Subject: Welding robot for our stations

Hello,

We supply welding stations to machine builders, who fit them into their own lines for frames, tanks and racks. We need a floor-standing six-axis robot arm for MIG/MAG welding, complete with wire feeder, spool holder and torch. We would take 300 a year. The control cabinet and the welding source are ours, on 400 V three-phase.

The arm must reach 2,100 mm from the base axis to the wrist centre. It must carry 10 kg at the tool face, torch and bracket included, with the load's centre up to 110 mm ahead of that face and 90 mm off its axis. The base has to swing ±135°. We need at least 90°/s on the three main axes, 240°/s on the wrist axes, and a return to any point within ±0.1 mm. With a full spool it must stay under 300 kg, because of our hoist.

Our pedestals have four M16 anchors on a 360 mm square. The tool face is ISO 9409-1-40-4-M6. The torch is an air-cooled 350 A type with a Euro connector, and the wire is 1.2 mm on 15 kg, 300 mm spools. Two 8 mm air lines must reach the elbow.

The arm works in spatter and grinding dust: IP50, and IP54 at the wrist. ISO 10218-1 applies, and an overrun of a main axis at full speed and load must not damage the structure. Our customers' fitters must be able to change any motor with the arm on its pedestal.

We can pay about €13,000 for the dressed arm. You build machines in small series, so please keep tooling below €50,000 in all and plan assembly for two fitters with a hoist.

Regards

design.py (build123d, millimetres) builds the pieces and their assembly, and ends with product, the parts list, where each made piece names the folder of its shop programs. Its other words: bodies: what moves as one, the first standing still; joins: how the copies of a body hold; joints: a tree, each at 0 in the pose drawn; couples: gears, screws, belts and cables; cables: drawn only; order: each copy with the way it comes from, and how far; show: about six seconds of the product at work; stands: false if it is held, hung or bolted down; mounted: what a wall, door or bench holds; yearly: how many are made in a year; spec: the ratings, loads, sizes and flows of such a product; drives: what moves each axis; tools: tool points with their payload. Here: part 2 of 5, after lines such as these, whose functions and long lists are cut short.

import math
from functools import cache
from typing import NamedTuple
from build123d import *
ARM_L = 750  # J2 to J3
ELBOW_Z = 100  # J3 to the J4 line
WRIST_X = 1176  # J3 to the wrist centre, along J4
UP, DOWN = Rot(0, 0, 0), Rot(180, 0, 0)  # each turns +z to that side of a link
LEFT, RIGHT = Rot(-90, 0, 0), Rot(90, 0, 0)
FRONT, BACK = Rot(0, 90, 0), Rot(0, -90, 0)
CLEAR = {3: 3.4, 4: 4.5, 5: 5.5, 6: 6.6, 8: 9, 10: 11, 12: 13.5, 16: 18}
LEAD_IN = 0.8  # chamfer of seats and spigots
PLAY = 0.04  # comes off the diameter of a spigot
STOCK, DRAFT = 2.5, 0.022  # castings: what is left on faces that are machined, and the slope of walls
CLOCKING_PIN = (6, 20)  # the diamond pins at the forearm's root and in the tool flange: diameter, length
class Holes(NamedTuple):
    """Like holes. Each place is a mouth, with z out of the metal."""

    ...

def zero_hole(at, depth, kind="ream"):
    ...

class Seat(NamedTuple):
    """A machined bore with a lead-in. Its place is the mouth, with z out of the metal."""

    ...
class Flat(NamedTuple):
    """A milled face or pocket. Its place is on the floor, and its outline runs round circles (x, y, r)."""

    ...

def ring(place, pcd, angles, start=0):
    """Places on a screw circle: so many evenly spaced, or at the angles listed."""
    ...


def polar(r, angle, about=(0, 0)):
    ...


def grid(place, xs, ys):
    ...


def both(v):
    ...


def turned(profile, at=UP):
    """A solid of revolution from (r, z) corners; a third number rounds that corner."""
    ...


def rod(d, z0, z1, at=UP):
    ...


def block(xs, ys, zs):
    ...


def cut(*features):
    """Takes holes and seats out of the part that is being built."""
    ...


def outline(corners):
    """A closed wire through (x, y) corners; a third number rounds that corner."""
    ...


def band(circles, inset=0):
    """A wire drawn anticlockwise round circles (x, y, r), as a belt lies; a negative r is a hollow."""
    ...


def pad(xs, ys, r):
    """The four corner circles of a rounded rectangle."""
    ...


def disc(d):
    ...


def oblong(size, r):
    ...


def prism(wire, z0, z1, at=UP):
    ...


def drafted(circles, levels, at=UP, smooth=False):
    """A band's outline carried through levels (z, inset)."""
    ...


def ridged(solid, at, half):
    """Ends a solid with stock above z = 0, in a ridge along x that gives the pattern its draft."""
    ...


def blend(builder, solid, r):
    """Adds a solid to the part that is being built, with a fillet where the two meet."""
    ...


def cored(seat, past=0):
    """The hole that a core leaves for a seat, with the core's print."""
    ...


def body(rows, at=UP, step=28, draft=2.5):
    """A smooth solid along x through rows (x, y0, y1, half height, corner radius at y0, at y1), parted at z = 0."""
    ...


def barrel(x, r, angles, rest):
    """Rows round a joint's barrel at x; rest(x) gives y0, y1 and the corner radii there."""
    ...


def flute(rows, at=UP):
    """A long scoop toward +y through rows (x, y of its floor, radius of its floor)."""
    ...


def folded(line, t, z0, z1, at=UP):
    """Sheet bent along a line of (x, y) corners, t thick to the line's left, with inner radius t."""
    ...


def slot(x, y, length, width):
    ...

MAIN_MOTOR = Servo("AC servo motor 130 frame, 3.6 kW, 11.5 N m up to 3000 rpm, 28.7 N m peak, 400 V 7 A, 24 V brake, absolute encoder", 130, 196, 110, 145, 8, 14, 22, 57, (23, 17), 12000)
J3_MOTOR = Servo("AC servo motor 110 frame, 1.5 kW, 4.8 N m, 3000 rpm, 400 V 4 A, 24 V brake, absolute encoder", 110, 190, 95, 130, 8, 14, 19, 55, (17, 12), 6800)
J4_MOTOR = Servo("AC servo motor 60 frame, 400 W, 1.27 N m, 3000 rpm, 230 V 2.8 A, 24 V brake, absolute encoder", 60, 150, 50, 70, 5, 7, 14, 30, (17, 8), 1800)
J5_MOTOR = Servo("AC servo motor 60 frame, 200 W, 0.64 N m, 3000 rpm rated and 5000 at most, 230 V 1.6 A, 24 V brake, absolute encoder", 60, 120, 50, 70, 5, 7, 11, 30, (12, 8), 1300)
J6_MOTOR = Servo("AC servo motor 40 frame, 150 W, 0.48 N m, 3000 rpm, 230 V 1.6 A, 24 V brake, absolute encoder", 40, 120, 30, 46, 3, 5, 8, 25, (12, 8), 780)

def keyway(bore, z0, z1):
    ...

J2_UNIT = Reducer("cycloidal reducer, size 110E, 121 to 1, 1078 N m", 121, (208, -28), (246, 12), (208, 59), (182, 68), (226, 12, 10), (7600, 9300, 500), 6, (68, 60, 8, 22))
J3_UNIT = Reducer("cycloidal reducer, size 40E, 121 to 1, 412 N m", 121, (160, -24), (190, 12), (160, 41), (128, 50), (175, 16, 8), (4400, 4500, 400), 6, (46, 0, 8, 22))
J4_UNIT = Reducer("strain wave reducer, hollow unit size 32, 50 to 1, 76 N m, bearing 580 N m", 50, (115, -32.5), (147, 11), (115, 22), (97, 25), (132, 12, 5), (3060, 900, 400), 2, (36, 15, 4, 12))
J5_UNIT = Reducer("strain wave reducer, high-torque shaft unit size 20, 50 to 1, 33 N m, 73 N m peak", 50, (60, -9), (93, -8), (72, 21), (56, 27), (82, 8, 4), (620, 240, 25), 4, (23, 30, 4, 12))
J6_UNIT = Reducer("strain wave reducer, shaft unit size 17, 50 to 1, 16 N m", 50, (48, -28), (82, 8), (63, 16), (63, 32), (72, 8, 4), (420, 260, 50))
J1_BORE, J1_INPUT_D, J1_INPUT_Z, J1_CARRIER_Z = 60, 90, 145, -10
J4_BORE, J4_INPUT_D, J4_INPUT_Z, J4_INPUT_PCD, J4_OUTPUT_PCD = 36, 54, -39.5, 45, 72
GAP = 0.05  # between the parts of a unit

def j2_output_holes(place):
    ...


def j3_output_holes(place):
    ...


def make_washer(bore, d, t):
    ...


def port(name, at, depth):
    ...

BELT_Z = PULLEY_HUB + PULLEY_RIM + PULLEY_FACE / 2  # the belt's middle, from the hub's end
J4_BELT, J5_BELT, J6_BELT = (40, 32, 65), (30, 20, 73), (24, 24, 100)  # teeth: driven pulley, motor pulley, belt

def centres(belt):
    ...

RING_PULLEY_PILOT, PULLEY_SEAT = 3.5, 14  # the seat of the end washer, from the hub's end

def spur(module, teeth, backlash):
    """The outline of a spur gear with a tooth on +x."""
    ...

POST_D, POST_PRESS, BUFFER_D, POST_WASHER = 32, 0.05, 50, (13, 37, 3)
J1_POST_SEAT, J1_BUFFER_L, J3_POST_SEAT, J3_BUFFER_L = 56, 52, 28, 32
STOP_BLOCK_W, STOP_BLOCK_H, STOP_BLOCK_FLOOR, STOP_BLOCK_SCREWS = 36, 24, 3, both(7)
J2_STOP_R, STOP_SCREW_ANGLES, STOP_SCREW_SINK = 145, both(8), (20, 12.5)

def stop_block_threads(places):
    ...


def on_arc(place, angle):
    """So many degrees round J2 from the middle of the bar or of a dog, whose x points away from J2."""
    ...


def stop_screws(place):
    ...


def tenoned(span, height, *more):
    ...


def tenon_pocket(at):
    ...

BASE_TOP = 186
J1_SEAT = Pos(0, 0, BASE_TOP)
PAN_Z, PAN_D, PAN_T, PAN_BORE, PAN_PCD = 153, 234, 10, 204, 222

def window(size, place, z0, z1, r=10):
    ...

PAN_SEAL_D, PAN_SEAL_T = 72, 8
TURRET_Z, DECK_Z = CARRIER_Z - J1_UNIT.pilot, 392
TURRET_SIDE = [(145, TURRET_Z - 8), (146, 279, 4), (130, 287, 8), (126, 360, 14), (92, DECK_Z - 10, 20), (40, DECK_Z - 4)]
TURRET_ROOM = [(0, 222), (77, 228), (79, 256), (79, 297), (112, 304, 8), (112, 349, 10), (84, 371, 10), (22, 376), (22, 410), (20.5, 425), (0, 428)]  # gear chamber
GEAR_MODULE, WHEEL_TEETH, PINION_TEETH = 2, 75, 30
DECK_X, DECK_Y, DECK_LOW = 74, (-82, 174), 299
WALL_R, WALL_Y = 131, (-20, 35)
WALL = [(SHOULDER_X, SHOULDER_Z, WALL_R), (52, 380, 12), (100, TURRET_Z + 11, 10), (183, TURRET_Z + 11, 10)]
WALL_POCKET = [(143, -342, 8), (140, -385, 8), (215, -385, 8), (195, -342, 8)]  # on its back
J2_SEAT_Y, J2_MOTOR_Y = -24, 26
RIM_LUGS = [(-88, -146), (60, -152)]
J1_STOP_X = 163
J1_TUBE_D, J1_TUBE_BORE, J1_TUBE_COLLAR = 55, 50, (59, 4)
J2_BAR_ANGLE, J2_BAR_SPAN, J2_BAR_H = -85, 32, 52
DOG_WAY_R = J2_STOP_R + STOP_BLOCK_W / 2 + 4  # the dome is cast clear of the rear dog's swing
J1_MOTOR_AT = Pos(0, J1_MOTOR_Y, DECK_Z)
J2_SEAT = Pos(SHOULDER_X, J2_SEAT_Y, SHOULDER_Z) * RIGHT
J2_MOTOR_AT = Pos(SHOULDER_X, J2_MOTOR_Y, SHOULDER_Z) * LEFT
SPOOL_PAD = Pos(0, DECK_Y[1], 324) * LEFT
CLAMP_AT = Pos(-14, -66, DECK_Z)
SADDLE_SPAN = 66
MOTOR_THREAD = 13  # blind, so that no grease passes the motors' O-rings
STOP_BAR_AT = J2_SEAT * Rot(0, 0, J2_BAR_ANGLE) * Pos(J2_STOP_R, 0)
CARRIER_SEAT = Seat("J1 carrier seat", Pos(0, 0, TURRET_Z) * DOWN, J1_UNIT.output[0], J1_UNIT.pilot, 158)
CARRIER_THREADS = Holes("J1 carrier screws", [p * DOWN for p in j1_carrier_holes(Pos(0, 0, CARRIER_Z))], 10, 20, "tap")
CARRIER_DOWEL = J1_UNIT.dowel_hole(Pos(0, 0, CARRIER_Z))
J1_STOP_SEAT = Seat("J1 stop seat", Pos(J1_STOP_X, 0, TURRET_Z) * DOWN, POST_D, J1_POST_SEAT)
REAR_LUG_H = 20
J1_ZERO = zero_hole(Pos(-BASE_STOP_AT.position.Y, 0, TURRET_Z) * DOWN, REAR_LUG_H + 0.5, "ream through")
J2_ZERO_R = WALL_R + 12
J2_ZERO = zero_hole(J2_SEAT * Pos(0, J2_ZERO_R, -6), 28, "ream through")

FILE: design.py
TUBE_RECESS = Seat("seat of the guard tube's collar", Pos(0, 0, DECK_Z), J1_TUBE_COLLAR[0] + 0.5, J1_TUBE_COLLAR[1], 44, 0)
TUBE_SEAT = Seat("guard tube seat", TUBE_RECESS.at * Pos(0, 0, -TUBE_RECESS.depth), J1_TUBE_D, 20, TUBE_RECESS.cored, 0.5)
J1_MOTOR_SEAT = Seat("J1 motor seat", J1_MOTOR_AT, MAIN_MOTOR.spigot, 11)
J1_MOTOR_THREADS = Holes("J1 motor screws", MAIN_MOTOR.holes(J1_MOTOR_AT), 8, MOTOR_THREAD, "tap")
CLAMP_THREADS = Holes("harness clamp screws", grid(CLAMP_AT, both(SADDLE_SPAN / 2), [0]), 6, 11, "tap")
J1_PORT = port("J1 grease port", [Pos(-54, -10, DECK_Z)], 21)
J1_LEVEL_Z = 352  # filled to it, the pinion and the centre gear stand 19 deep in grease
J1_LEVEL = port("J1 level plug", [Pos(0, DECK_Y[1], J1_LEVEL_Z) * LEFT], 23)
J2_BORE = Seat("J2 reducer seat", J2_SEAT, J2_UNIT.back[0], 30, 200)
J2_THREADS = Holes("J2 case screws", J2_UNIT.holes(J2_SEAT), 10, 26, "tap")
J2_STOP_THREADS = Holes("J2 stop screws", stop_screws(STOP_BAR_AT), 12, 18, "tap")
J2_STOP_POCKET = tenon_pocket(STOP_BAR_AT)
J2_MOTOR_SEAT = Seat("J2 motor seat", J2_MOTOR_AT, MAIN_MOTOR.spigot, J2_MOTOR_Y - J2_SEAT_Y - J2_BORE.depth, 102)
J2_MOTOR_THREADS = Holes("J2 motor screws", MAIN_MOTOR.holes(J2_MOTOR_AT), 8, MOTOR_THREAD, "tap")
J2_PORT = port("J2 grease port", [J2_MOTOR_AT * Pos(0, -82)], J2_MOTOR_SEAT.depth)
SPOOL_THREADS = Holes("spool bracket screws", grid(SPOOL_PAD, both(50), both(11)), 8, 14, "tap")
EYE_ANGLE = 135
EYE_AT = J2_SEAT * Rot(0, 0, EYE_ANGLE) * Pos(WALL_R + 5, 0, -30) * FRONT
TOOLING_HOLES = Holes("tooling holes", ring(Pos(0, 0, TURRET_Z) * DOWN, 274, (-45, -135, -160)), CLEAR[6], 28)
EYE_THREAD = Holes("lifting eye thread", [EYE_AT], 12, 22, "tap")  # for a DIN 580 eye that lifts the turret alone
EYE_FACE = Flat("seat of the lifting eye", EYE_AT, oblong((52, 40), 8), STOCK)
J2_PAD_D, J2_MOTOR_PAD_D = 252, 190
STOP_BOSS = [(-28, 190, 30, 1), (0, 190, 30, 0), (29, 190, 30, 0.7), (33, 186, 22, 0.8), (62, 134, 20, 1.5)]  # round the J1 stop, with its gusset to the rim: -y, front, height, inset
POST_BOSS = pad((J1_STOP_X - 30, J1_STOP_X + 30), (TURRET_Z + 4, TURRET_Z + J1_POST_SEAT + 12), 14)  # thickens the wall round the top of its seat
STOP_PAD = [(*polar(J2_STOP_R + out, J2_BAR_ANGLE + share * J2_BAR_SPAN), 6) for out, share in ((14, -0.5), (16, 0), (14, 0.5), (-24, 0.5), (-24, -0.5))]
TURRET_FACES = [
    Flat("underside", Pos(0, 0, TURRET_Z) * DOWN, pad((-185, 215), both(160), 25), 6),
    Flat("J2 motor face", J2_MOTOR_AT, disc(J2_MOTOR_PAD_D), WALL_Y[1] - J2_MOTOR_Y),
    Flat("spool bracket face", SPOOL_PAD, pad(both(95), (-92, 45), 25), 6.5),
    Flat("J2 face", J2_SEAT, disc(J2_PAD_D + 6), STOCK),
    Flat("J2 stop face", J2_SEAT, pad((-39, 100), (-190, -100), 25), STOCK),
    Flat("J1 motor face", Pos(0, 0, DECK_Z), pad(both(95), (39.5, 200), 25), 7),
    Flat("deck", Pos(0, 0, DECK_Z), pad((-100, 36), (-105, 70), 25), 7),
]
TURRET_CUTS = [*TURRET_FACES, CARRIER_SEAT, CARRIER_THREADS, CARRIER_DOWEL, J1_STOP_SEAT, J1_ZERO, TUBE_RECESS, TUBE_SEAT, J1_MOTOR_SEAT, J1_MOTOR_THREADS, CLAMP_THREADS, J1_PORT, J1_LEVEL, J2_BORE, J2_THREADS, J2_STOP_THREADS, J2_STOP_POCKET, J2_ZERO, J2_MOTOR_SEAT, J2_MOTOR_THREADS, J2_PORT, SPOOL_THREADS, TOOLING_HOLES, EYE_FACE, EYE_THREAD]


def turret_outside():
    under, (y0, y1) = Pos(0, 0, TURRET_Z) * DOWN, DECK_Y
    with BuildPart() as turret:
        add(ridged(turned([(0, TURRET_Z - 8), *TURRET_SIDE, (0, DECK_Z - 3)]), under, 150))
        add(drafted(pad(both(DECK_X), (DECK_LOW, DECK_Z + 6), 12), [(-y1 - STOCK, 4), (0, 0), (-y0 - 4, 2), (-y0, 6)], RIGHT))
        add(turned([(0, -5), (DOG_WAY_R - 0.4, -5, 4), (DOG_WAY_R + 1.6, 80), (0, 80)], J2_SEAT), mode=Mode.SUBTRACT)
        add(drafted(WALL, [(-WALL_Y[1], 5.5), (1.5 - WALL_Y[1], 2.4), (5 - WALL_Y[1], 0.9), (0, 0), (-4 - WALL_Y[0], 0.5), (-WALL_Y[0], 3)], RIGHT))
        add(turned([(0, -8), (J2_PAD_D / 2 + 0.5, -8), (J2_PAD_D / 2, STOCK), (0, STOCK)], J2_SEAT))
        add(drafted(STOP_PAD, [(J2_SEAT_Y - 6, 1), (J2_SEAT_Y, -0.7), (STOCK, 0)], J2_SEAT))
        add([drafted(pad((s - 11, s + 11), (TURRET_Z + 4, 293), 7), [(60, 0), (-y - 3, 2), (-y, 5)], RIGHT) for s, y in RIM_LUGS])
        add(drafted([(WALL_R - 14, -14, 10), (J2_ZERO_R, 0, 11), (WALL_R - 14, 14, 10)], [(-34, 0), (-24, -0.5), (-9, 0.2), (-6, 3)], J2_SEAT * Rot(0, 0, 90)))  # lug of the J2 zero hole
        add(drafted(pad((-174, -120), (TURRET_Z - 3, TURRET_Z + REAR_LUG_H), 3), [(-11, 0.4), (0, 0), (11, 0.4)], RIGHT))  # and of J1's
        add(drafted(pad((-6, WALL_R + 5 + STOCK), both(17), 4), [(-48, 1), (-24, 0), (-10, 0.6)], J2_SEAT * Rot(0, 0, EYE_ANGLE)))  # pad of the lifting eye
        add(drafted(WALL_POCKET, [(4, 5), (5.5, 2), (9, 1), (40, 0)], LEFT), mode=Mode.SUBTRACT)
        add(Solid.make_loft([band(pad((100, x), (TURRET_Z - 4, TURRET_Z + high), 3), inset).moved(RIGHT * Pos(0, 0, y)) for y, x, high, inset in STOP_BOSS], ruled=True))
        add(drafted(POST_BOSS, [(10, 0), (19, 1), (25, 5), (28, 11)], RIGHT))
    return turret.part


def turret_room():
    with BuildPart() as room:
        add(turned(TURRET_ROOM))
        add(rod(2 * DOG_WAY_R + 20, -15, 80, J2_SEAT), mode=Mode.SUBTRACT)
        add(turned([(0, -77), (50, -77, 8), (50, -7), (0, -7)], J1_MOTOR_AT))
        add([cored(J2_BORE), cored(J2_MOTOR_SEAT, 8), drafted(disc(J2_MOTOR_PAD_D), [(STOCK, STOCK), (40, STOCK + 1)], J2_MOTOR_AT)])
    return room.part


def make_turret():
    with BuildPart() as turret:
        add(turret_outside())
        add(turret_room(), mode=Mode.SUBTRACT)
        cut(*TURRET_CUTS)
    return turret.part


WHEEL_Z, WHEEL_T, WHEEL_PILOT = BASE_TOP + J1_INPUT_Z - 2, 22, 2
PINION_L, PINION_FACE, PINION_HUB = 54, 24, 40
BACKLASH = 0.1
WHEEL_HOLES = Holes("gear screws", ring(Pos(0, 0, WHEEL_T), 75, 6), CLEAR[5], WHEEL_T)


def make_centre_gear():
    r, p = J1_BORE / 2, J1_INPUT_D / 2
    with BuildPart() as gear:
        add(prism(spur(GEAR_MODULE, WHEEL_TEETH, BACKLASH), 0, WHEEL_T))
        add(turned([(0, 0), (p + 0.5, 0), (p, 0.5), (p, WHEEL_PILOT), (r, WHEEL_PILOT), (r, WHEEL_T), (0, WHEEL_T)]), mode=Mode.SUBTRACT)
        cut(WHEEL_HOLES)
    return gear.part


def make_pinion():
    with BuildPart() as pinion:
        add(prism(spur(GEAR_MODULE, PINION_TEETH, BACKLASH), PINION_L - PINION_FACE, PINION_L))
        add(turned([(0, 0), (PINION_HUB / 2 - 0.5, 0), (PINION_HUB / 2, 0.5), (PINION_HUB / 2, PINION_L - PINION_FACE), (0, PINION_L - PINION_FACE)]))
        cut(Seat("bore", DOWN, MAIN_MOTOR.shaft, PINION_L, lead=0.5))
        add(keyway(MAIN_MOTOR.shaft, 0, PINION_L), mode=Mode.SUBTRACT)
    return pinion.part


J1_TUBE_Z = (PAN_Z - PAN_T - 5, DECK_Z)
J1_TUBE_L, J1_TUBE_R = J1_TUBE_Z[1] - J1_TUBE_Z[0], (J1_TUBE_D - PLAY) / 2
STEADY_Z = (-3, 8)  # it is set in with retaining compound
STEADY_R, STEADY_AT = J1_INPUT_D / 2 + GAP - PLAY / 2, J1_SEAT * Pos(0, 0, J1_CARRIER_Z)
STEADY_PROFILE = [
    (J1_TUBE_D / 2, STEADY_Z[0] + 1), (J1_TUBE_D / 2 + 1, STEADY_Z[0]), (STEADY_R + 3.5, STEADY_Z[0]), (STEADY_R + 3.5, 0), (STEADY_R, 0), (STEADY_R, STEADY_Z[1] - LEAD_IN),
    (STEADY_R - LEAD_IN, STEADY_Z[1]), (J1_TUBE_D / 2 + LEAD_IN, STEADY_Z[1]), (J1_TUBE_D / 2, STEADY_Z[1] - LEAD_IN),
]
PAN_SEAL = (J1_TUBE_D / 2 - 0.6, PAN_SEAL_D / 2 + 0.15, 0, PAN_SEAL_T)
# Where the loom's cores lie: diameter, radius, angle. Those of J1 and J2 leave it above the deck, and the earth lead in the lower arm.
CORES = {
    "J1 power": (9, 18.5, 135), "J1 encoder": (6, 20.5, 180), "J2 power": (9, 18.5, 45), "J2 encoder": (6, 20.5, 0), "earth": (4, 7.5, 90), "shock sensor": (4, 7.5, 270),
    "J3 power": (8, 0, 0), "J3 encoder": (5, 14, 72), "J4 power": (7, 14, 198), "J4 encoder": (5, 14, 162), "J5 power": (7, 14, 342), "J5 encoder": (5, 14, 18),
    "J6 power": (7, 14, 270), "J6 encoder": (5, 14, 108), "air 1": (8, 14, 306), "air 2": (8, 14, 234),
}
GROMMET_Z = (-26, -14)  # where it grips the cores, from the deck


def core_holes(names, z0, z1):
    return [rod(d, z0, z1, Pos(*polar(r, angle))) for d, r, angle in map(CORES.get, names)]


def j1_tube_profile(r=J1_TUBE_R):
    collar, shoulder = J1_TUBE_COLLAR[0] / 2, J1_TUBE_L - J1_TUBE_COLLAR[1]
    return [(J1_TUBE_BORE / 2, 0), (J1_TUBE_R - 0.5, 0), (r, 2 + 4 * (r - J1_TUBE_R)), (r, shoulder), (collar, shoulder), (collar, J1_TUBE_L), (J1_TUBE_BORE / 2, J1_TUBE_L)]


def make_j1_guard_tube():
    with BuildPart() as tube:
        add(turned(j1_tube_profile()))
    return tube.part


def make_j1_tube_steady():
    with BuildPart() as steady:
        add(turned(STEADY_PROFILE))
    return steady.part


def make_j1_grommet():
    """Split rubber plug in the tube's top: it grips each core, keeps spatter and dust out, and lines the rim.."""
    r, (low, high) = J1_TUBE_BORE / 2, GROMMET_Z
    with BuildPart() as grommet:
        add(turned([(0, low), (r + 0.7, low), (r + 0.7, 0), (30, 0), (30, 2), (r - 1.2, 2, 5), (r - 1.2, high), (0, high)]))
        add(core_holes(CORES, low, high), mode=Mode.SUBTRACT)
    return grommet.part


def make_j1_tube_bush():
    """It lines the tube's lower mouth, where the loom twists, and leads the seal on.."""
    r = J1_TUBE_BORE / 2
    with BuildPart() as bush:
        add(turned([(r - 2.5, -6, 3), (r + 1.2, -6), (r + 2, 0), (r + 0.04, 0), (r + 0.04, 13), (r - 0.6, 15), (r - 2.5, 15)]))
    return bush.part


STOP_BLOCKS = [on_arc(Pos(0, 0, J2_BAR_H - STOP_BLOCK_W / 2), s * J2_BAR_SPAN / 2) * side for s, side in ((1, LEFT), (-1, RIGHT))]
STOP_BLOCK_THREADS = stop_block_threads(STOP_BLOCKS)


def make_j2_stop_bar():
    return tenoned(J2_BAR_SPAN, J2_BAR_H, STOP_BLOCK_THREADS)


# ---------------------------------------------------------------- lower arm
HUB_Y = J2_SEAT_Y - J2_UNIT.output[1] + J2_UNIT.pilot  # back of both hubs
LOW_HUB_R, LOW_DISH_R, LOW_FLOOR_Y, CLUSTER_Y = 107, 93, -128, -122
TOP_HUB_R, TOP_DISH_R, TOP_FLOOR_Y = 89, 79, -110
ARM_ROWS = [
    *barrel(0, LOW_HUB_R, range(174, 89, -12), lambda x: (-178 - 0.42 * x, HUB_Y - 3, 6 + (x + LOW_HUB_R) / 12, 3)),
    (45, -199, -89, 102, 22, 8),
    (95, -219, -91, 89, 28, 20),
    (150, -228, -98, 80, 30, 28),
    (230, -231, -117, 75, 30, 30),
    (320, -230, -132, 71, 30, 30),
    (400, -225, -137, 68, 29, 29),
    (490, -216, -133, 66, 28, 28),
    (575, -204, -120, 66, 27, 27),
    (650, -186, -101, 71, 24, 22),
    (705, -162, -90, 82, 18, 9),
    *barrel(ARM_L, TOP_HUB_R, range(90, 5, -14), lambda x: (-143 + 0.32 * (x - ARM_L), HUB_Y - 3, 5 + (ARM_L + TOP_HUB_R - x) / 12, 3)),
]
ARM_ROOM = [(50, -186, -132, 60, 18, 12), (100, -208, -124, 66, 22, 22), (160, -219, -111, 69, 22, 22), (230, -222, -126, 66, 22, 22), (320, -221, -141, 62, 22, 22), (400, -216, -146, 59, 21, 21), (490, -207, -142, 57, 20, 20), (575, -195, -129, 57, 19, 19), (640, -179, -117, 56, 17, 15), (705, -151, -113, 48, 14, 10)]
ARM_SCOOP = [(160, -231, 40), (220, -225, 40), (300, -221.5, 40), (380, -217, 40), (460, -211, 40), (530, -206, 40), (580, -206, 40)]
ARM_PADS = [(135, -233), (602, -203)]  # x and face of the two pads for cable holders
ARM_PAD_L = 46
ARM_PAD = [(0, y, 14) for y in both(ARM_PAD_L / 2)]
LOW_HUB = Pos(0, HUB_Y, 0) * LEFT
TOP_HUB = Pos(ARM_L, HUB_Y, 0) * LEFT
J2_OUTPUT_SEAT = Seat("J2 output seat", LOW_HUB, J2_UNIT.output[0], J2_UNIT.pilot)
J3_OUTPUT_SEAT = Seat("J3 output seat", TOP_HUB, J3_UNIT.output[0], J3_UNIT.pilot)
J2_FACE, J3_FACE = Pos(0, HUB_Y - J2_UNIT.pilot, 0) * RIGHT, Pos(ARM_L, HUB_Y - J3_UNIT.pilot, 0) * RIGHT
ARM_DOWELS = J2_UNIT.dowel_hole(J2_FACE), J3_UNIT.dowel_hole(J3_FACE)
J2_OUTPUT_HOLES = Holes("J2 output screws", j2_output_holes(Pos(0, CLUSTER_Y, 0) * RIGHT), CLEAR[10], HUB_Y - CLUSTER_Y)
J3_OUTPUT_HOLES = Holes("J3 output screws", j3_output_holes(Pos(ARM_L, TOP_FLOOR_Y + 2, 0) * RIGHT), CLEAR[12], HUB_Y - TOP_FLOOR_Y - 2)
HUB_PORT = port("J2 grease outlet", [Pos(0, LOW_FLOOR_Y + 2, -14) * RIGHT], HUB_Y - LOW_FLOOR_Y - 2)
TOP_PORT_SPOT = Holes("plug seat", [Pos(ARM_L, TOP_FLOOR_Y, 0) * RIGHT], 18, 3, "spot")  # J3's grease leaves here, beyond the reducer; its plug lies flush
TOP_PORT = port("J3 grease outlet", TOP_PORT_SPOT.seats(-TOP_PORT_SPOT.depth), HUB_Y - J3_UNIT.pilot - TOP_FLOOR_Y - TOP_PORT_SPOT.depth)
PAD_THREADS = Holes("cable holder threads", [Pos(x, y, z) * RIGHT for x, y in ARM_PADS for z in both(ARM_PAD_L / 2 - 3)], 6, 8, "tap")
TIE_X, TIE_Z = (110, 653), 39  # two screws at each end draw a saddle over the sleeved loom
TIE_PAD_Y, TIE_PAD_W = (-205, -164), 24  # onto a pad inside the wall
ARM_SADDLES = [Pos(x, y, 0) * LEFT * Rot(0, 0, 90) for x, y in zip(TIE_X, TIE_PAD_Y)]
TIE_HOLES = Holes("harness tie screws", [Pos(x, y, z) * RIGHT for x, y in zip(TIE_X, (-223, -186)) for z in both(TIE_Z)], CLEAR[5], 23, sink=(11, 3))
DRAIN_HOLES = Holes("drain and tooling holes", [Pos(x, HUB_Y + 7, z) * LEFT for x in TIE_X for z in both(TIE_Z)], 5.5, 58)  # in line with them
CLUSTER = [(47, 0, 12), (*polar(68, -17), 12), (70, 0, 12), (*polar(68, 17), 12)]
J3_SPOTS = Holes("J3 screw seats", [p * Pos(0, 0, 2) for p in J3_OUTPUT_HOLES.at], 20, 2, "spot")
HUB_PORT_SPOT = Holes("plug seat", [HUB_PORT.at[0] * Pos(0, 0, 2)], 25, 2, "spot")
LOW_FLANGE_R, TOP_FLANGE_R = LOW_HUB_R + 2, 97
ARM_EARTH = Holes("earth screw", [Pos(ARM_L - 58, TOP_FLOOR_Y + 1, -30) * RIGHT], 5, 8, "tap")
ARM_EARTH_SPOT = Holes("earth lug seat", ARM_EARTH.seats(6), 18, 6, "spot")
J3_ZERO_R, J3_ZERO_ANGLE = TOP_FLANGE_R + 3.5, 35
ARM_ZEROS = zero_hole(LOW_HUB * Pos(J2_ZERO_R, 0), 10), zero_hole(TOP_HUB * Rot(0, 0, J3_ZERO_ANGLE) * Pos(J3_ZERO_R, 0, -20) * DOWN, 20, "ream through")
# Two dogs on the arm's back meet the whole face of the blocks on the turret's stop bar, 3 degrees past each end of J2's range
DOG_SPAN, DOG_H, DOG_ANGLES, DOG_LUG_T = 28, 47, (76, -41), 32
DOGS = [LOW_HUB * Rot(0, 0, -a) * Pos(J2_STOP_R, 0) for a in DOG_ANGLES]
DOG_LUGS = [[(x, z, 15) for x, z in roots] + [(*polar(J2_STOP_R + 7, a + 11 * s), 15) for s in both(1)] for a, roots in zip(DOG_ANGLES, ([(4, 60), (70, 60)], [(J2_ZERO_R, 0), (80, 0)]))]
DOG_THREADS = Holes("stop dog screws", [p for dog in DOGS for p in stop_screws(dog)], 12, 18, "tap")
DOG_POCKETS = [tenon_pocket(dog) for dog in DOGS]
J3_STOP_X, J3_STOP_Z = ARM_L - 144, 28  # its buffer meets the elbow's two lugs 12 degrees below J3's range and 6 above it
J3_STOP_BOSS = 25  # from the post's axis to the sides of its boss
J3_STOP_SEAT = Seat("J3 stop seat", Pos(J3_STOP_X, HUB_Y, J3_STOP_Z) * LEFT, POST_D, J3_POST_SEAT)
ARM_FACES = [
    Flat("lower hub", LOW_HUB, disc(2 * LOW_FLANGE_R + 4), 6.2),
    Flat("seat of the J3 stop", J3_STOP_SEAT.at, oblong((62, 66), 8), STOCK + 1),
    *(Flat("seat of a stop dog", Pos(0, HUB_Y, 0) * LEFT, [(x, -z, r + 3) for x, z, r in lug[::-1]], 6.2) for lug in DOG_LUGS),
    Flat("upper hub", TOP_HUB, disc(2 * TOP_FLANGE_R + 4), 5),
    *(Flat("seat of the J2 screws", Pos(0, CLUSTER_Y, 0) * RIGHT * Rot(0, 0, a), CLUSTER, CLUSTER_Y - LOW_FLOOR_Y) for a in (0, 120, 240)),
]
ARM_CUTS = [*ARM_FACES, J2_OUTPUT_SEAT, J3_OUTPUT_SEAT, J3_STOP_SEAT, *ARM_DOWELS, J3_SPOTS, HUB_PORT_SPOT, TOP_PORT_SPOT, ARM_EARTH_SPOT, ARM_EARTH, J2_OUTPUT_HOLES, J3_OUTPUT_HOLES, HUB_PORT, TOP_PORT, PAD_THREADS, TIE_HOLES, DRAIN_HOLES, DOG_THREADS, *DOG_POCKETS, *ARM_ZEROS]


def arm_outside():
    low, top = LOW_FLANGE_R, TOP_FLANGE_R
    with BuildPart() as arm:
        add(body(ARM_ROWS))
        slab = drafted(pad((-60, 200), (HUB_Y - DOG_LUG_T - 4, HUB_Y + 20), 5), [(-180, 4), (0, 0), (180, 4)])
        lugs = [slab & prism(band(lug), 0, 200, RIGHT) for lug in DOG_LUGS]
        add(ridged(turned([(0, 8), (low, 8), (low, -34, 3), (low - 14, -38), (0, -38)], LOW_HUB).fuse(*lugs), LOW_HUB, J2_STOP_R + 10))
        add(drafted(pad((J3_STOP_X - J3_STOP_BOSS, J3_STOP_X + J3_STOP_BOSS), (HUB_Y - 40, HUB_Y + STOCK + 1), 4), [(-3, 0.1), (0, 0), (J3_STOP_Z + J3_STOP_BOSS, 1.3)]))
        add(ridged(turned([(0, 8), (top, 8), (top, -7, 2), (TOP_HUB_R + 2, -9), (TOP_HUB_R + 2, -14, 2), (TOP_HUB_R - 11, -18), (0, -18)], TOP_HUB), TOP_HUB, top))
        add([drafted([(top - 12, -9, 6), (top + 3, 0, 6), (top - 12, 9, 6)], [(-20, 2), (-17, 0), (-2, 0.3)], TOP_HUB * Rot(0, 0, a)) for a in (J3_ZERO_ANGLE, 100)])  # lugs; the first has the J3 zero hole
        add(flute(ARM_SCOOP), mode=Mode.SUBTRACT)
        add([drafted(ARM_PAD, [(-16, -1), (-1, 0), (0, 1)], Pos(x, y, 0) * RIGHT) for x, y in ARM_PADS])
    return arm.part


def arm_dishes():
    return [turned([(0, 0), (r - 2, 0, 5), (r + 3, 135), (0, 150)], Pos(x, floor, 0) * RIGHT) for x, r, floor in ((0, LOW_DISH_R, LOW_FLOOR_Y), (ARM_L, TOP_DISH_R, TOP_FLOOR_Y))]


def arm_room():
    with BuildPart() as room:
        add(body(ARM_ROOM, step=60))
        add(flute(ARM_SCOOP, Pos(0, 9, 0)), mode=Mode.SUBTRACT)
        add([window((200, TIE_PAD_W), p, -40, 0, 1) for p in ARM_SADDLES], mode=Mode.SUBTRACT)
        add(arm_dishes())
    return room.part


def make_lower_arm():
    with BuildPart() as arm:
        add(arm_outside())
        add(arm_room(), mode=Mode.SUBTRACT)
        cut(*ARM_CUTS)
    return arm.part


@cache
def make_stop_dog():
    return tenoned(DOG_SPAN, DOG_H)


# ---------------------------------------------------------------- elbow housing
J3_SEAT_Y = HUB_Y - J3_UNIT.pilot + J3_UNIT.output[1]
DRUM_Y, J3_MOTOR_Y = (HUB_Y + 4, 150), 10
DRUM_SIDE = [(105, DRUM_Y[0] - STOCK), (105.4, -70), (111, -64, 6), (121, 0), (117, DRUM_Y[1] + STOCK)]
HEAD_X = (30, 250)
HEAD_ROWS = [(HEAD_X[0], 20, 243, 83, 40, 72), (100, -8, 243, 83, 50, 74), (150, 2, 236, 83, 62, 76), (200, 14, 218, 81, 70, 76), (232, 20, 198, 79, 74, 74), (HEAD_X[1] - 3, 22, 184, 77, 72, 72)]
HEAD_ROOM = [(44, 60, 235, 75, 30, 64), (100, 20, 235, 75, 42, 66), (150, 12, 228, 75, 54, 68), (200, 23, 210, 73, 62, 68), (229, 30, 191, 69, 65, 65)]
REAR_FACE = Pos(HEAD_X[0] - 2, 0, 0) * Plane.YZ.location * Rot(0, 180, 0)
REAR_COVER = [(-68, 139, 14), (68, 139, 14), (10, 170, 72), (-10, 170, 72)]
REAR_WINDOW = [(-58, 146, 10), (58, 146, 10), (10, 170, 58), (-10, 170, 58)]
REAR_SCREWS = [(-73, 134), (73, 134), *(polar(65, a, (math.copysign(10, 90 - a), 170)) for a in (15, 65, 115, 165))]
GLAND_AT = Pos(88, -90, 149) * RIGHT
GLAND_D, GLAND_BORE, GLAND_PCD = 94, 52, 82
FEEDER_PAD_X, FEEDER_PAD_Y, FEEDER_Z = (70, 168), 36, 252
J3_SEAT = Pos(0, J3_SEAT_Y, 0) * RIGHT
J3_MOTOR_AT = Pos(0, J3_MOTOR_Y, 0) * LEFT

J4_SEAT, J4_CLOCK = Pos(HEAD_X[1], 0, ELBOW_Z) * FRONT, Rot(0, 0, 15)
J4_PULLEY_X = HEAD_X[1] + J4_INPUT_Z + RING_PULLEY_PILOT  # end of its hub
J4_BELT_X = J4_PULLEY_X - BELT_Z
J4_MOTOR_Z, J4_MOTOR_X, PLATE_T = ELBOW_Z + centres(J4_BELT), 178, 5
J4_PLATE_AT = Pos(J4_MOTOR_X, 0, J4_MOTOR_Z) * FRONT
J4_PLATE_SLOTS = [(x, y) for x in (-6, 18) for y in both(42)]
DRUM_END = Pos(0, DRUM_Y[1], 0) * LEFT
J3_LIP = Seat("room for the J3 flange", Pos(0, DRUM_Y[0], 0) * RIGHT, 193, J3_SEAT_Y - DRUM_Y[0], 186)
J3_BORE = Seat("J3 reducer seat", J3_SEAT, J3_UNIT.back[0], 26, 153)
J3_THREADS = Holes("J3 case screws", J3_UNIT.holes(J3_SEAT), 8, 21, "tap")
J3_MOTOR_SEAT = Seat("J3 motor seat", J3_MOTOR_AT, J3_MOTOR.spigot, 20, 88)
J3_MOTOR_THREADS = Holes("J3 motor screws", J3_MOTOR.holes(J3_MOTOR_AT), 8, 18, "tap")
J3_MOTOR_BOSS_D = 24  # bosses behind the reducer keep these threads blind, so that no grease passes the motor's O-ring
J3_PORTS = port("plugged tooling holes", ring(J3_MOTOR_AT, 136, 2), J3_MOTOR_SEAT.depth)
J3_INLET = Holes("J3 grease inlet", [Pos(-114, -13.5, 17) * BACK], 10, 10, "tap", fine=1)  # in the drum's back; it leads in behind the reducer
J3_INLET_SPOT, J3_GREASE_WAY = Holes("plug seat", J3_INLET.seats(7), 18, 7, "spot"), Holes("grease way", J3_INLET.at, 6, 44)
CAP_PCD = 219
CAP_THREADS = Holes("motor cap screws", ring(DRUM_END, CAP_PCD, 6), 5, 11, "tap")
J4_BORE_SEAT = Seat("J4 reducer seat", J4_SEAT, J4_UNIT.back[0], 34, 108)
J4_THREADS = Holes("J4 case screws", J4_UNIT.holes(J4_SEAT * J4_CLOCK), 5, 16, "tap")
J4_PLATE_THREADS = Holes("J4 motor plate screws", [J4_PLATE_AT * Pos(x, y, PLATE_T) * DOWN for x, y in J4_PLATE_SLOTS], 5, 13, "tap")
J4_PLATE_SPOTS = Holes("bosses of the J4 motor plate", [p * Pos(0, 0, STOCK) for p in J4_PLATE_THREADS.at], 22, STOCK, "spot")
REAR_THREADS = Holes("rear cover screws", [REAR_FACE * Pos(*p) for p in REAR_SCREWS], 5, 10, "tap")
GLAND_SEAT = Seat("gland seat", GLAND_AT, GLAND_BORE, 18)
GLAND_THREADS = Holes("gland screws", ring(GLAND_AT, GLAND_PCD, 4, 5), 4, 9, "tap")
FEEDER_THREADS = Holes("feeder bracket screws", grid(Pos(0, 0, FEEDER_Z), FEEDER_PAD_X, both(FEEDER_PAD_Y)), 8, 15, "tap")
SIDE_BOSS, TOP_BOSS = Pos(222, -83, ELBOW_Z) * RIGHT, Pos(HEAD_X[1], 0, 195) * FRONT
SIDE_PORT = port("side port", [SIDE_BOSS], 17)
ELBOW_ZEROS = zero_hole(J3_LIP.at * Pos(*polar(J3_ZERO_R, 90 - J3_ZERO_ANGLE)), 8), Holes("seat of the J4 zero gauge", [TOP_BOSS], 8, 14, "ream")
STOP_LUGS = {0: [(100, 0, 24), (134, 6, 15)], 129: [(100, 0, 24), (134, 0, 9)]}  # by angle
BELT_HATCH = Pos(188, 86, 108) * LEFT  # for fitting the J4 belt and gauging its tension
BELT_COVER, BELT_COVER_INSET, BELT_WINDOW, BELT_WINDOW_D = (78, 102), 7, (56, 80), 26
BELT_COVER_THREADS = Holes("belt cover screws", grid(BELT_HATCH, *(both(v / 2 - BELT_COVER_INSET) for v in BELT_COVER)), 5, 9.5, "tap")
BELT_FACES = Flat("belt cover face", BELT_HATCH, oblong([v + 6 for v in BELT_COVER], 10), STOCK), Flat("belt window", BELT_HATCH * Pos(0, 0, -BELT_WINDOW_D), oblong(BELT_WINDOW, 12), BELT_WINDOW_D)
ELBOW_TOOLING = Holes("tooling holes", J3_THREADS.at[::4], J3_THREADS.drill, J3_MOTOR_Y - J3_SEAT_Y), Holes("tooling holes", J4_THREADS.at[5:7], J4_THREADS.drill, J4_BORE_SEAT.depth)
J3_MOTOR_PAD_D, J4_NOSE_D = 156, 152
ELBOW_FACES = [
    Flat("drum rim", J3_LIP.at, disc(214), STOCK),
    Flat("gland face", GLAND_AT, disc(GLAND_D + 10), STOCK),
    Flat("drum end", DRUM_END, disc(240), 6.5),
    Flat("J3 motor face", J3_MOTOR_AT, disc(J3_MOTOR_PAD_D + 4), STOCK),
    Flat("J4 face", J4_SEAT, pad((-125, 84), both(90), 25), 5),
    Flat("rear face", REAR_FACE, pad(both(115), (122.5, 275), 25), 5),
    Flat("feeder face", Pos(0, 0, FEEDER_Z), pad((35, 205), both(65), 25), 6.5),
]
ELBOW_CUTS = [*ELBOW_FACES, J3_LIP, J3_BORE, J3_THREADS, J3_MOTOR_SEAT, J3_MOTOR_THREADS, J3_PORTS, J3_INLET_SPOT, J3_INLET, J3_GREASE_WAY, CAP_THREADS, J4_BORE_SEAT, J4_THREADS, J4_PLATE_SPOTS, J4_PLATE_THREADS, REAR_THREADS, GLAND_SEAT, GLAND_THREADS, FEEDER_THREADS, SIDE_PORT, *ELBOW_ZEROS, *BELT_FACES, BELT_COVER_THREADS, *ELBOW_TOOLING]


def elbow_outside():
    with BuildPart() as elbow:
        add(body(HEAD_ROWS, Plane.XZ.location, step=22))
        blend(elbow, turned([(0, -45), (GLAND_D / 2 + 7, -45), (GLAND_D / 2 + 2, STOCK), (0, STOCK)], GLAND_AT), 5)
        for x in FEEDER_PAD_X:
            blend(elbow, drafted(pad((x - 16, x + 16), (190, FEEDER_Z + 3.5), 5), [(-52, 4), (-49, 1.2), (0, 0), (49, 1.2), (52, 4)], RIGHT), 4)
        blend(elbow, turned([(0, -14), (14, -14), (11, 0), (0, 0)], SIDE_BOSS), 3)
        add(turned([(0, DRUM_SIDE[0][1]), *DRUM_SIDE, (0, DRUM_SIDE[-1][1])], LEFT))
        add(ridged(turned([(0, -14), (J4_NOSE_D / 2 + 4, -14), (J4_NOSE_D / 2 + 2, 8), (0, 8)], J4_SEAT), J4_SEAT, J4_NOSE_D / 2))
        add(ridged(drafted(REAR_COVER, [(-9, -1), (8, -1)], REAR_FACE), REAR_FACE * Rot(0, 0, 90), 82))
        add(turned([(0, -50), (19, -50), (16, STOCK), (0, STOCK + 1)], TOP_BOSS))
        add([drafted(lug, [(-8, 2), (0, -4.5), (76, -1), (80, 3)], RIGHT * Rot(0, 0, a)) for a, lug in STOP_LUGS.items()])
        add(drafted(oblong(BELT_COVER, 7), [(-40, -2), (STOCK, -0.5)], BELT_HATCH))
        add(drafted([(100, -12, 8), (113, 0, 7), (100, 12, 8)], [(-8, 2), (0, -2.2), (78, 0), (80, 2)], RIGHT * Rot(0, 0, 42)))  # sighting lug
    return elbow.part


def elbow_room():
    pad_r, y, end = J3_MOTOR_PAD_D / 2, J3_MOTOR_Y, DRUM_Y[1]
    with BuildPart() as room:
        add(body(HEAD_ROOM, Plane.XZ.location, step=30))
        add(rod(212, -90, y - 3, LEFT), mode=Mode.SUBTRACT)  # the J3 reducer's pot
        add([rod(18, -54, STOCK, p) for p in J4_PLATE_THREADS.at], mode=Mode.SUBTRACT)
        add([rod(22, -26, 0, p) for p in FEEDER_THREADS.at], mode=Mode.SUBTRACT)
        add(rod(GLAND_D + 2, 1 - GLAND_SEAT.depth, 0, GLAND_AT), mode=Mode.SUBTRACT)
        add(turned([(0, y + STOCK), (pad_r, y + STOCK), (pad_r + 1, y - 4), (112, y - 4, 6), (109, end - 22), (101, end - 16), (99, end + 30), (0, end + 30)], LEFT))
        add([drafted(REAR_WINDOW, [(-22, 0), (6, 0), (30, 1)], REAR_FACE), cored(J3_LIP), cored(J3_BORE, 8.5), cored(J3_MOTOR_SEAT, 8), cored(J4_BORE_SEAT, 8)])
        boss = [(0, 0, J3_MOTOR_BOSS_D / 2), (12, 12, J3_MOTOR_BOSS_D / 2)]
        add([prism(band(boss), STOCK - J3_BORE.depth - 10, STOCK - J3_BORE.depth, J3_SEAT * Rot(0, 0, 90 * k) * Pos(*polar(J3_MOTOR.pcd / 2, 45))) for k in range(4)], mode=Mode.SUBTRACT)
    return room.part


def make_elbow_housing():
    with BuildPart() as elbow:
        add(elbow_outside())
        add(elbow_room(), mode=Mode.SUBTRACT)
        cut(*ELBOW_CUTS)
    return elbow.part


CAP_H, CAP_FLANGE, COVER_WALL = 62, 6, 4
CAP_HOLES = Holes("screw holes", ring(Pos(0, 0, CAP_FLANGE), CAP_PCD, 6), CLEAR[5], CAP_FLANGE)
CAP_CUTS = [Flat("rim", DOWN, disc(240), STOCK + 1), CAP_HOLES]


def motor_cap_outside():
    return turned([(0, -STOCK), (117, -STOCK), (116.4, CAP_FLANGE), (103, CAP_FLANGE, 2), (101.5, CAP_H, 12), (0, CAP_H)])


def motor_cap_room():
    return turned([(0, -25), (97.5, -25), (99, -STOCK), (97.5, CAP_H - COVER_WALL, 8), (0, CAP_H - COVER_WALL)])


def make_motor_cap():
    with BuildPart() as cap:
        add(motor_cap_outside())
        add(motor_cap_room(), mode=Mode.SUBTRACT)
        cut(*CAP_CUTS)
    return cap.part


REAR_COVER_H, REAR_FLANGE = 36, 7
REAR_HOLES = Holes("screw holes", [Pos(*p, REAR_FLANGE) for p in REAR_SCREWS], CLEAR[5], REAR_FLANGE)
AIR_OUTLETS = grid(Pos(0, 0, REAR_COVER_H), both(42), [165])
SENSOR_INLET = Pos(0, 198, REAR_COVER_H)
AIR_OUTLET_HOLES = Holes("air fittings and sensor socket", [*AIR_OUTLETS, SENSOR_INLET], 16.5, COVER_WALL)
REAR_CUTS = [Flat("rim", DOWN, pad(both(100), (-260, -110), 25), STOCK + 1), REAR_HOLES, AIR_OUTLET_HOLES]


def rear_cover_outside():
    with BuildPart() as cover:
        add(drafted(REAR_COVER, [(-STOCK, -0.2), (REAR_FLANGE, 0.3)]))
        add(drafted(REAR_WINDOW, [(REAR_FLANGE, -2.4), (REAR_FLANGE + 2, -1.4), (29, -0.6), (34, 1.6), (REAR_COVER_H, 6)]))
    return cover.part


def rear_cover_room():
    return drafted(REAR_WINDOW, [(-25, 3.5), (-STOCK, 2.5), (28, 3.5), (31, 5), (REAR_COVER_H - COVER_WALL, 7)])


def make_rear_cover():
    with BuildPart() as cover:
        add(rear_cover_outside())
        add(rear_cover_room(), mode=Mode.SUBTRACT)
        cut(*REAR_CUTS)
    return cover.part


GLAND_T = 5
GLAND_PROFILE = [(21.5, -10), (GLAND_BORE / 2 - 0.9, -10), (GLAND_BORE / 2 - 0.1, -9.2), (GLAND_BORE / 2 - 0.1, 0), (GLAND_D / 2, 0), (GLAND_D / 2, GLAND_T), (33, GLAND_T), (31, 12), (27, 12), (26, 30), (24, 32), (21.5, 32)]
GLAND_HOLES = Holes("screw holes", ring(Pos(0, 0, GLAND_T), GLAND_PCD, 4, 5), CLEAR[4], GLAND_T)


def make_gland():
    with BuildPart() as gland:
        add(turned(GLAND_PROFILE))
        cut(GLAND_HOLES)
    return gland.part


INSERT_Z, INSERT_AT = (-2, 10), GLAND_AT * DOWN * Rot(0, 0, -174)


def make_gland_insert():
    """Split rubber insert that grips each core and keeps dust out.."""
    with BuildPart() as insert:
        add(rod(45, *INSERT_Z))
        add(core_holes([name for name in CORES if not name.startswith(("J1", "J2", "earth"))], *INSERT_Z), mode=Mode.SUBTRACT)
    return insert.part


def motor_plate(s, shape, slots, m, travel=3):
    """A plate on the motor's flange."""
    with BuildPart() as plate:
        add(prism(band(shape), 0, PLATE_T))
        add([rod(s.spigot + 0.3, 0, PLATE_T), *(prism(slot(x, y, travel, CLEAR[m]), 0, PLATE_T) for x, y in slots)], mode=Mode.SUBTRACT)
        cut(plate_threads(s))
    return plate.part


def plate_threads(s):
    return Holes("motor screws", s.holes(Pos(0, 0, PLATE_T)), s.m, PLATE_T, "tap through")


def make_j4_motor_plate():
    return motor_plate(J4_MOTOR, [(-26, -26, 6), (-8, -45, 6), (28, -45, 6), (28, 45, 6), (-8, 45, 6), (-26, 26, 6)], J4_PLATE_SLOTS, 5, 6)


# ---------------------------------------------------------------- forearm
ROOT_X, COLLAR_D, ROOT_PCD, ROOT_SPIGOT, ROOT_SEAT_X = 305, 156, 134, 90, 328
J4_TUBE_D, J4_TUBE_WALL, J4_TUBE_L, GLUE = 34, 2, 116, 0.1
COLLAR_L = ROOT_X - HEAD_X[1]
COLLAR_PROFILE = [((J4_TUBE_D + GLUE) / 2, J4_UNIT.output[1]), (J4_UNIT.output[0] / 2, J4_UNIT.output[1]), (J4_UNIT.output[0] / 2, 23), (74.5, 23), (74.5, 1.5), (COLLAR_D / 2 - 1, 1.5), (COLLAR_D / 2, 2.5), (COLLAR_D / 2, COLLAR_L - 1), (COLLAR_D / 2 - 1, COLLAR_L), (ROOT_SPIGOT / 2 - PLAY / 2, COLLAR_L), (ROOT_SPIGOT / 2 - PLAY / 2, COLLAR_L + 3.2), (ROOT_SPIGOT / 2 - 0.82, COLLAR_L + 4), (41, COLLAR_L + 4), (41, 37), ((J4_TUBE_D + GLUE) / 2, 37)]
COLLAR_HOLES = Holes("J4 output screws", ring(Pos(0, 0, 37), J4_OUTPUT_PCD, 12), CLEAR[5], 37 - J4_UNIT.output[1])
COLLAR_THREADS = Holes("forearm screws", ring(Pos(0, 0, COLLAR_L), ROOT_PCD, 6), 8, 20, "tap")
COLLAR_DOWEL = J4_UNIT.dowel_hole(Pos(0, 0, J4_UNIT.output[1]))
ROOT_DOWEL = Rot(0, 0, 30) * Pos(ROOT_PCD / 2, 0, COLLAR_L)  # between two screws; it clocks the forearm to the collar, which has J4's zero hole
COLLAR_PIN = Holes("forearm dowel", [ROOT_DOWEL], CLOCKING_PIN[0], CLOCKING_PIN[1] / 2, "ream")
COLLAR_ZERO = zero_hole(Pos(-COLLAR_D / 2, 0, 27) * BACK, 6)


def make_j4_collar():
    with BuildPart() as collar:
        add(turned(COLLAR_PROFILE))
        cut(COLLAR_HOLES, COLLAR_THREADS, COLLAR_DOWEL, COLLAR_PIN, COLLAR_ZERO)
    return collar.part


def make_j4_guard_tube():
    return make_washer(J4_TUBE_D - 2 * J4_TUBE_WALL, J4_TUBE_D, J4_TUBE_L)


FORK_R, FORK_GAP, FORK_X, LAND_Y, LEDGE_Y = 59, 48, 1098, 73, 60
FOREARM_ROWS = [
    *((x, -y, y, z, r, r) for x, y, z, r in [(ROOT_X + 6, 73, 73, 73), (335, 71, 71, 71), (375, 60, 60, 60), (420, 52, 52, 50), (500, 46, 46, 43), (620, 44, 44, 40), (730, 45, 44, 39), (800, 46, 44, 37), (850, 50, 46, 35), (895, 59, 50, 32), (935, 74, 56, 27), (975, 87, FORK_R, 22), (1040, 90, FORK_R, 22), (1120, 90, FORK_R, 22)]),
    *barrel(WRIST_X, FORK_R, range(90, 5, -14), lambda x: (-90, 90, 16, 16)),
]
FOREARM_ROOM = [(x, -y, y, z, r, r) for x, y, z, r in [(ROOT_X + 14, 46, 46, 46), (375, 45, 45, 45), (420, 41, 41, 41), (500, 35, 35, 35), (620, 33, 33, 33), (730, 34, 34, 33), (800, 36, 35, 32), (850, 41, 38, 28), (895, 50, 42, 22), (930, 60, 47, 18), (965, 52, 51, 12), (1010, 50, 51, 10), (FORK_X - 7, 50, 51, 10)]]
FOREARM_FLUTE = [(330, -72, 30), (372, -56.5, 30), (420, -47.5, 28), (500, -41.5, 24), (620, -39.5, 22), (730, -40.5, 22), (800, -45, 22), (860, -59, 22)]
COVER = [(965, -14, 35), (1025, -16, 41), (WRIST_X, 0, 57.5), (1025, 16, 41), (965, 14, 35)]
RECESS = [(966, -18.5, 20), (1022, -18, 30), (WRIST_X, 0, 48.5), (1022, 18, 30), (966, 18.5, 20)]
COVER_SCREWS = [(WRIST_X + 52.7, 0), *((x, s * z) for x, z in ((966, 44), (1044, 52.7), (1145, 52.7)) for s in both(1))]
J5_MOTOR_X, J6_MOTOR_X = WRIST_X - centres(J5_BELT), WRIST_X - centres(J6_BELT)
MOTOR_WINDOW = outline([(946, -23, 6), (1006, -23, 3), (1006, -32, 4), (FORK_X - 7.5, -32, 4), (FORK_X - 7.5, 32, 4), (1006, 32, 4), (1006, 23, 3), (946, 23, 6)])
J5_PLATE_SLOTS = [(x, y) for x in both(16) for y in both(39)]
J6_PLATE_SLOTS = [(x, y) for x in both(11) for y in both(29)]
SIDES = RIGHT, LEFT  # J5 is driven on the right, J6 on the left
J5_PLATE_AT, J6_PLATE_AT = RIGHT * Pos(J5_MOTOR_X, 0, LEDGE_Y), LEFT * Pos(J6_MOTOR_X, 0, LEDGE_Y)
ROOT_FACE = Pos(ROOT_X, 0, 0) * BACK
ROOT_SEAT = Seat("collar seat", ROOT_FACE, ROOT_SPIGOT, 16, 83)
ROOT_SCREWS = ring(Pos(ROOT_SEAT_X, 0, 0) * FRONT, ROOT_PCD, 6)
ROOT_HOLES = Holes("root screws", [p * Pos(0, 0, ROOT_X - ROOT_SEAT_X) * DOWN for p in ROOT_SCREWS], CLEAR[8], ROOT_SEAT_X - ROOT_X)
ROOT_PIN = Holes("collar dowel", [Pos(HEAD_X[1], 0, 0) * FRONT * ROOT_DOWEL * DOWN], COLLAR_PIN.d, COLLAR_PIN.depth, "ream")
SCALLOP_D, SCALLOP_L, SCALLOPS = 56, 59, ring(Pos(ROOT_SEAT_X, 0, 0) * FRONT, 171, 6)  # room for their heads
CHEEK_SEATS = [Seat("J5 seat", side * Pos(WRIST_X, 0, LEDGE_Y), J5_UNIT.front[0], LEDGE_Y - FORK_GAP + 1, 65) for side in SIDES]
CHEEK_THREADS = [Holes("J5 case screws", J5_UNIT.holes(s.at), 4, LEDGE_Y - FORK_GAP, "tap through") for s in CHEEK_SEATS]
COVER_THREADS = [Holes("cover screws", [side * Pos(*p, LAND_Y) for p in COVER_SCREWS], 4, 8, "tap") for side in SIDES]
PLATE_THREADS = [Holes("motor plate screws", [at * Pos(*p) for p in slots], 4, 11, "tap through") for at, slots in ((J5_PLATE_AT, J5_PLATE_SLOTS), (J6_PLATE_AT, J6_PLATE_SLOTS))]
CLIP_ARM_THREADS = Holes("clip arm screws", grid(RIGHT * Pos(985, 31, LEDGE_Y), both(11), [0]), 4, 11, "tap through")
FORK_ZERO = zero_hole(Pos(WRIST_X, -54, FORK_R), 7)
FOREARM_FACES = [
    Flat("root face", ROOT_FACE, disc(COLLAR_D + 6), 6.5),
    *(Flat("land of the cover", side * Pos(0, 0, LAND_Y), pad((890, 1255), both(72), 25), 5) for side in SIDES),
    *(Flat("belt recess", side * Pos(0, 0, LEDGE_Y), RECESS, LAND_Y - LEDGE_Y) for side in SIDES),
]
FOREARM_CUTS = [*FOREARM_FACES, ROOT_SEAT, ROOT_HOLES, ROOT_PIN, *CHEEK_SEATS, *CHEEK_THREADS, *COVER_THREADS, *PLATE_THREADS, CLIP_ARM_THREADS, FORK_ZERO]


def forearm_outside():
    with BuildPart() as forearm:
        add(ridged(ridged(body(FOREARM_ROWS, step=26), RIGHT * Pos(1000, 0, LAND_Y), FORK_R), LEFT * Pos(1000, 0, LAND_Y), FORK_R))
        add([flute(FOREARM_FLUTE, Rot(60 * k, 0, 0)) for k in range(6)], mode=Mode.SUBTRACT)
        add(drafted(pad((FORK_X, 1280), both(FORK_GAP), 8), [(-70, -1.6), (0, 0), (70, -1.6)]), mode=Mode.SUBTRACT)
        add(ridged(turned([(0, 8), (COLLAR_D / 2, 8), (COLLAR_D / 2, -17, 3), (66, -23), (0, -23)], ROOT_FACE), ROOT_FACE * Rot(0, 0, 90), COLLAR_D / 2))
    return forearm.part


def forearm_room():
    with BuildPart() as room:
        add(body(FOREARM_ROOM, step=60))
        for side in SIDES:
            add([drafted(RECESS, [(LEDGE_Y + STOCK, 2), (LAND_Y + 30, 2)], side), prism(MOTOR_WINDOW, 40, LEDGE_Y + 5, side)])
        add([cored(ROOT_SEAT, 4), *(cored(s, STOCK) for s in CHEEK_SEATS)])
    return room.part


def make_forearm():
    with BuildPart() as forearm:
        add(forearm_outside())
        add([forearm_room(), *(rod(SCALLOP_D, 0, SCALLOP_L, p) for p in SCALLOPS)], mode=Mode.SUBTRACT)
        cut(*FOREARM_CUTS)
    return forearm.part


def make_j5_motor_plate():
    return motor_plate(J5_MOTOR, pad(both(33), both(46), 5), J5_PLATE_SLOTS, 4)


def make_j6_motor_plate():
    return motor_plate(J6_MOTOR, pad(both(21.5), both(35.5), 5), J6_PLATE_SLOTS, 4)


# An arm reaches in from the motor window and holds the wrist loom by a clip, so that J4's twist ends before the plugs
CLIP_ARM_T, CLIP_ARM_Z = 2, 20.5
CLIP_ARM_LINE = [(4, CLIP_ARM_Z), (-LEDGE_Y, CLIP_ARM_Z), (-LEDGE_Y, 37)]
CLIP_ARM = [(1004, -70), (1004, -46, 3), (976, -46, 5), (922, 2, 5), (894, 2, 3), (894, -18, 3), (936, -48, 5), (966, -48, 3), (966, -70)]
LOOM_CLIP_AT, LOOM_CLIP_D, LOOM_CLIP_Y = Pos(904, -8, CLIP_ARM_Z - CLIP_ARM_T) * DOWN, 17, -15
CLIP_ARM_HOLES = Holes("screw holes", CLIP_ARM_THREADS.seats(CLIP_ARM_T), CLEAR[4], CLIP_ARM_T)
LOOM_CLIP_THREAD = Holes("clip screw", [LOOM_CLIP_AT], 4, CLIP_ARM_T, "tap through")
LOOM_CLIP_MID = Pos(0, LOOM_CLIP_Y, LOOM_CLIP_D / 2 + 2) * FRONT


def make_clip_arm():
    with BuildPart() as arm:
        add(folded(CLIP_ARM_LINE, CLIP_ARM_T, 880, 1020, Plane.YZ.location))
        add(prism(outline(CLIP_ARM), 0, 50), mode=Mode.INTERSECT)
        cut(CLIP_ARM_HOLES, LOOM_CLIP_THREAD)
    return arm.part


def make_loom_clip():
    with BuildPart() as clip:
        add([rod(LOOM_CLIP_D + 3.8, -6, 6, LOOM_CLIP_MID), block(both(6), (LOOM_CLIP_Y, 6), (0, 2))])
        add([rod(LOOM_CLIP_D, -6, 6, LOOM_CLIP_MID), rod(CLEAR[4], 0, 2)], mode=Mode.SUBTRACT)
    return clip.part


COVER_H = 22  # the covers, the wrist sleeve and the J5 and J6 cases are bedded on liquid sealant
COVER_HOLES = Holes("screw holes", [Pos(*p, COVER_H) for p in COVER_SCREWS], CLEAR[4], COVER_H, sink=(11, COVER_H - 6))
COVER_BOSS_D = 20  # inside, round each screw
COVER_CUTS = [Flat("rim", DOWN, pad((910, 1255), both(72), 25), STOCK + 1), COVER_HOLES]


def crowned(circles, levels):
    """A cover's outline through levels (z, inset, how far its tail falls back)."""
    return Solid.make_loft([band([(x + tail * (x < 1000), y, r) for x, y, r in circles], inset).moved(Pos(0, 0, z)) for z, inset, tail in levels], ruled=True)


def wrist_cover_outside():
    return crowned(COVER, [(-STOCK, -0.1, 0), (5, 0.3, 0), (10, 2.5, 4), (15, 7, 9), (19, 13, 13), (COVER_H, 24, 16)])


def wrist_cover_room():
    with BuildPart() as room:
        add(crowned(RECESS, [(-25, 1, 3), (-STOCK, 0, 3), (9, 0.5, 3), (14, 5, 3), (17.5, 12, 3), (COVER_H - 3.5, 17, 5)]))
        add([drafted(disc(COVER_BOSS_D), [(-26, -2), (-STOCK, 0), (COVER_H, -0.6)], Pos(*p)) for p in COVER_SCREWS], mode=Mode.SUBTRACT)
    return room.part


def make_wrist_cover():
    with BuildPart() as cover:
        add(wrist_cover_outside())
        add(wrist_cover_room(), mode=Mode.SUBTRACT)
        cut(*COVER_CUTS)
    return cover.part


# ---------------------------------------------------------------- wrist
BARREL_R, BARREL_Y, NECK_R, NECK_Y, J6_SEAT_X = 46, -46, 33, 38, 68
J5_FACE_Y = J5_UNIT.output[1] - LEDGE_Y
J5_FLOOR_Y, SLEEVE_D, SLEEVE_PCD = -24, 44, 54
NECK_FACE, BARREL_FACE, J6_SEAT = Pos(0, NECK_Y, 0) * LEFT, Pos(0, BARREL_Y, 0) * RIGHT, Pos(J6_SEAT_X, 0, 0) * FRONT
J5_RELIEF = Seat("room for the J5 case", BARREL_FACE, 75, J5_FACE_Y - BARREL_Y - J5_UNIT.pilot, 68)
J5_OUTPUT_SEAT = Seat("J5 output seat", Pos(0, J5_FACE_Y - J5_UNIT.pilot, 0) * RIGHT, J5_UNIT.output[0], J5_UNIT.pilot, lead=0.5)
J5_FACE = Pos(0, J5_FACE_Y, 0) * LEFT
WRIST_DOWEL = J5_UNIT.dowel_hole(J5_FACE)
J5_OUTPUT_HOLES = Holes("J5 output screws", ring(Pos(0, J5_FACE_Y, 0) * RIGHT, 32, 6), CLEAR[5], J5_FLOOR_Y - J5_FACE_Y)
SLEEVE_SEAT = Seat("sleeve seat", NECK_FACE, SLEEVE_D, NECK_Y - J5_FLOOR_Y, 37)
SLEEVE_THREADS = Holes("sleeve screws", ring(NECK_FACE, SLEEVE_PCD, 4, 45), 4, 10, "tap")
J6_BORE = Seat("J6 reducer seat", J6_SEAT, J6_UNIT.back[0], 30, 41)
MITRE_WAY = Seat("way for the mitre gear", Pos(J6_SEAT_X - J6_BORE.depth, 0, 0) * FRONT, 36, 28, 29, 0)
J6_THREADS = Holes("J6 case screws", J6_UNIT.holes(J6_SEAT * Rot(0, 0, 22.5)), 4, 14, "tap")
MITRE_PORTS = port("mitre gears' grease inlet and outlet", [Pos(-44, -14, 0) * BACK, Pos(-34, 12, 0) * BACK], 23)  # 40 g of grease
MITRE_PORT_SPOTS = Holes("plug seats", MITRE_PORTS.seats(8), 16, 8, "spot")
WRIST_ZEROS = zero_hole(Pos(0, -28, BARREL_R), 7), zero_hole(Pos(J6_SEAT_X - 8, 0, 43), 6)  # of J5 and of J6
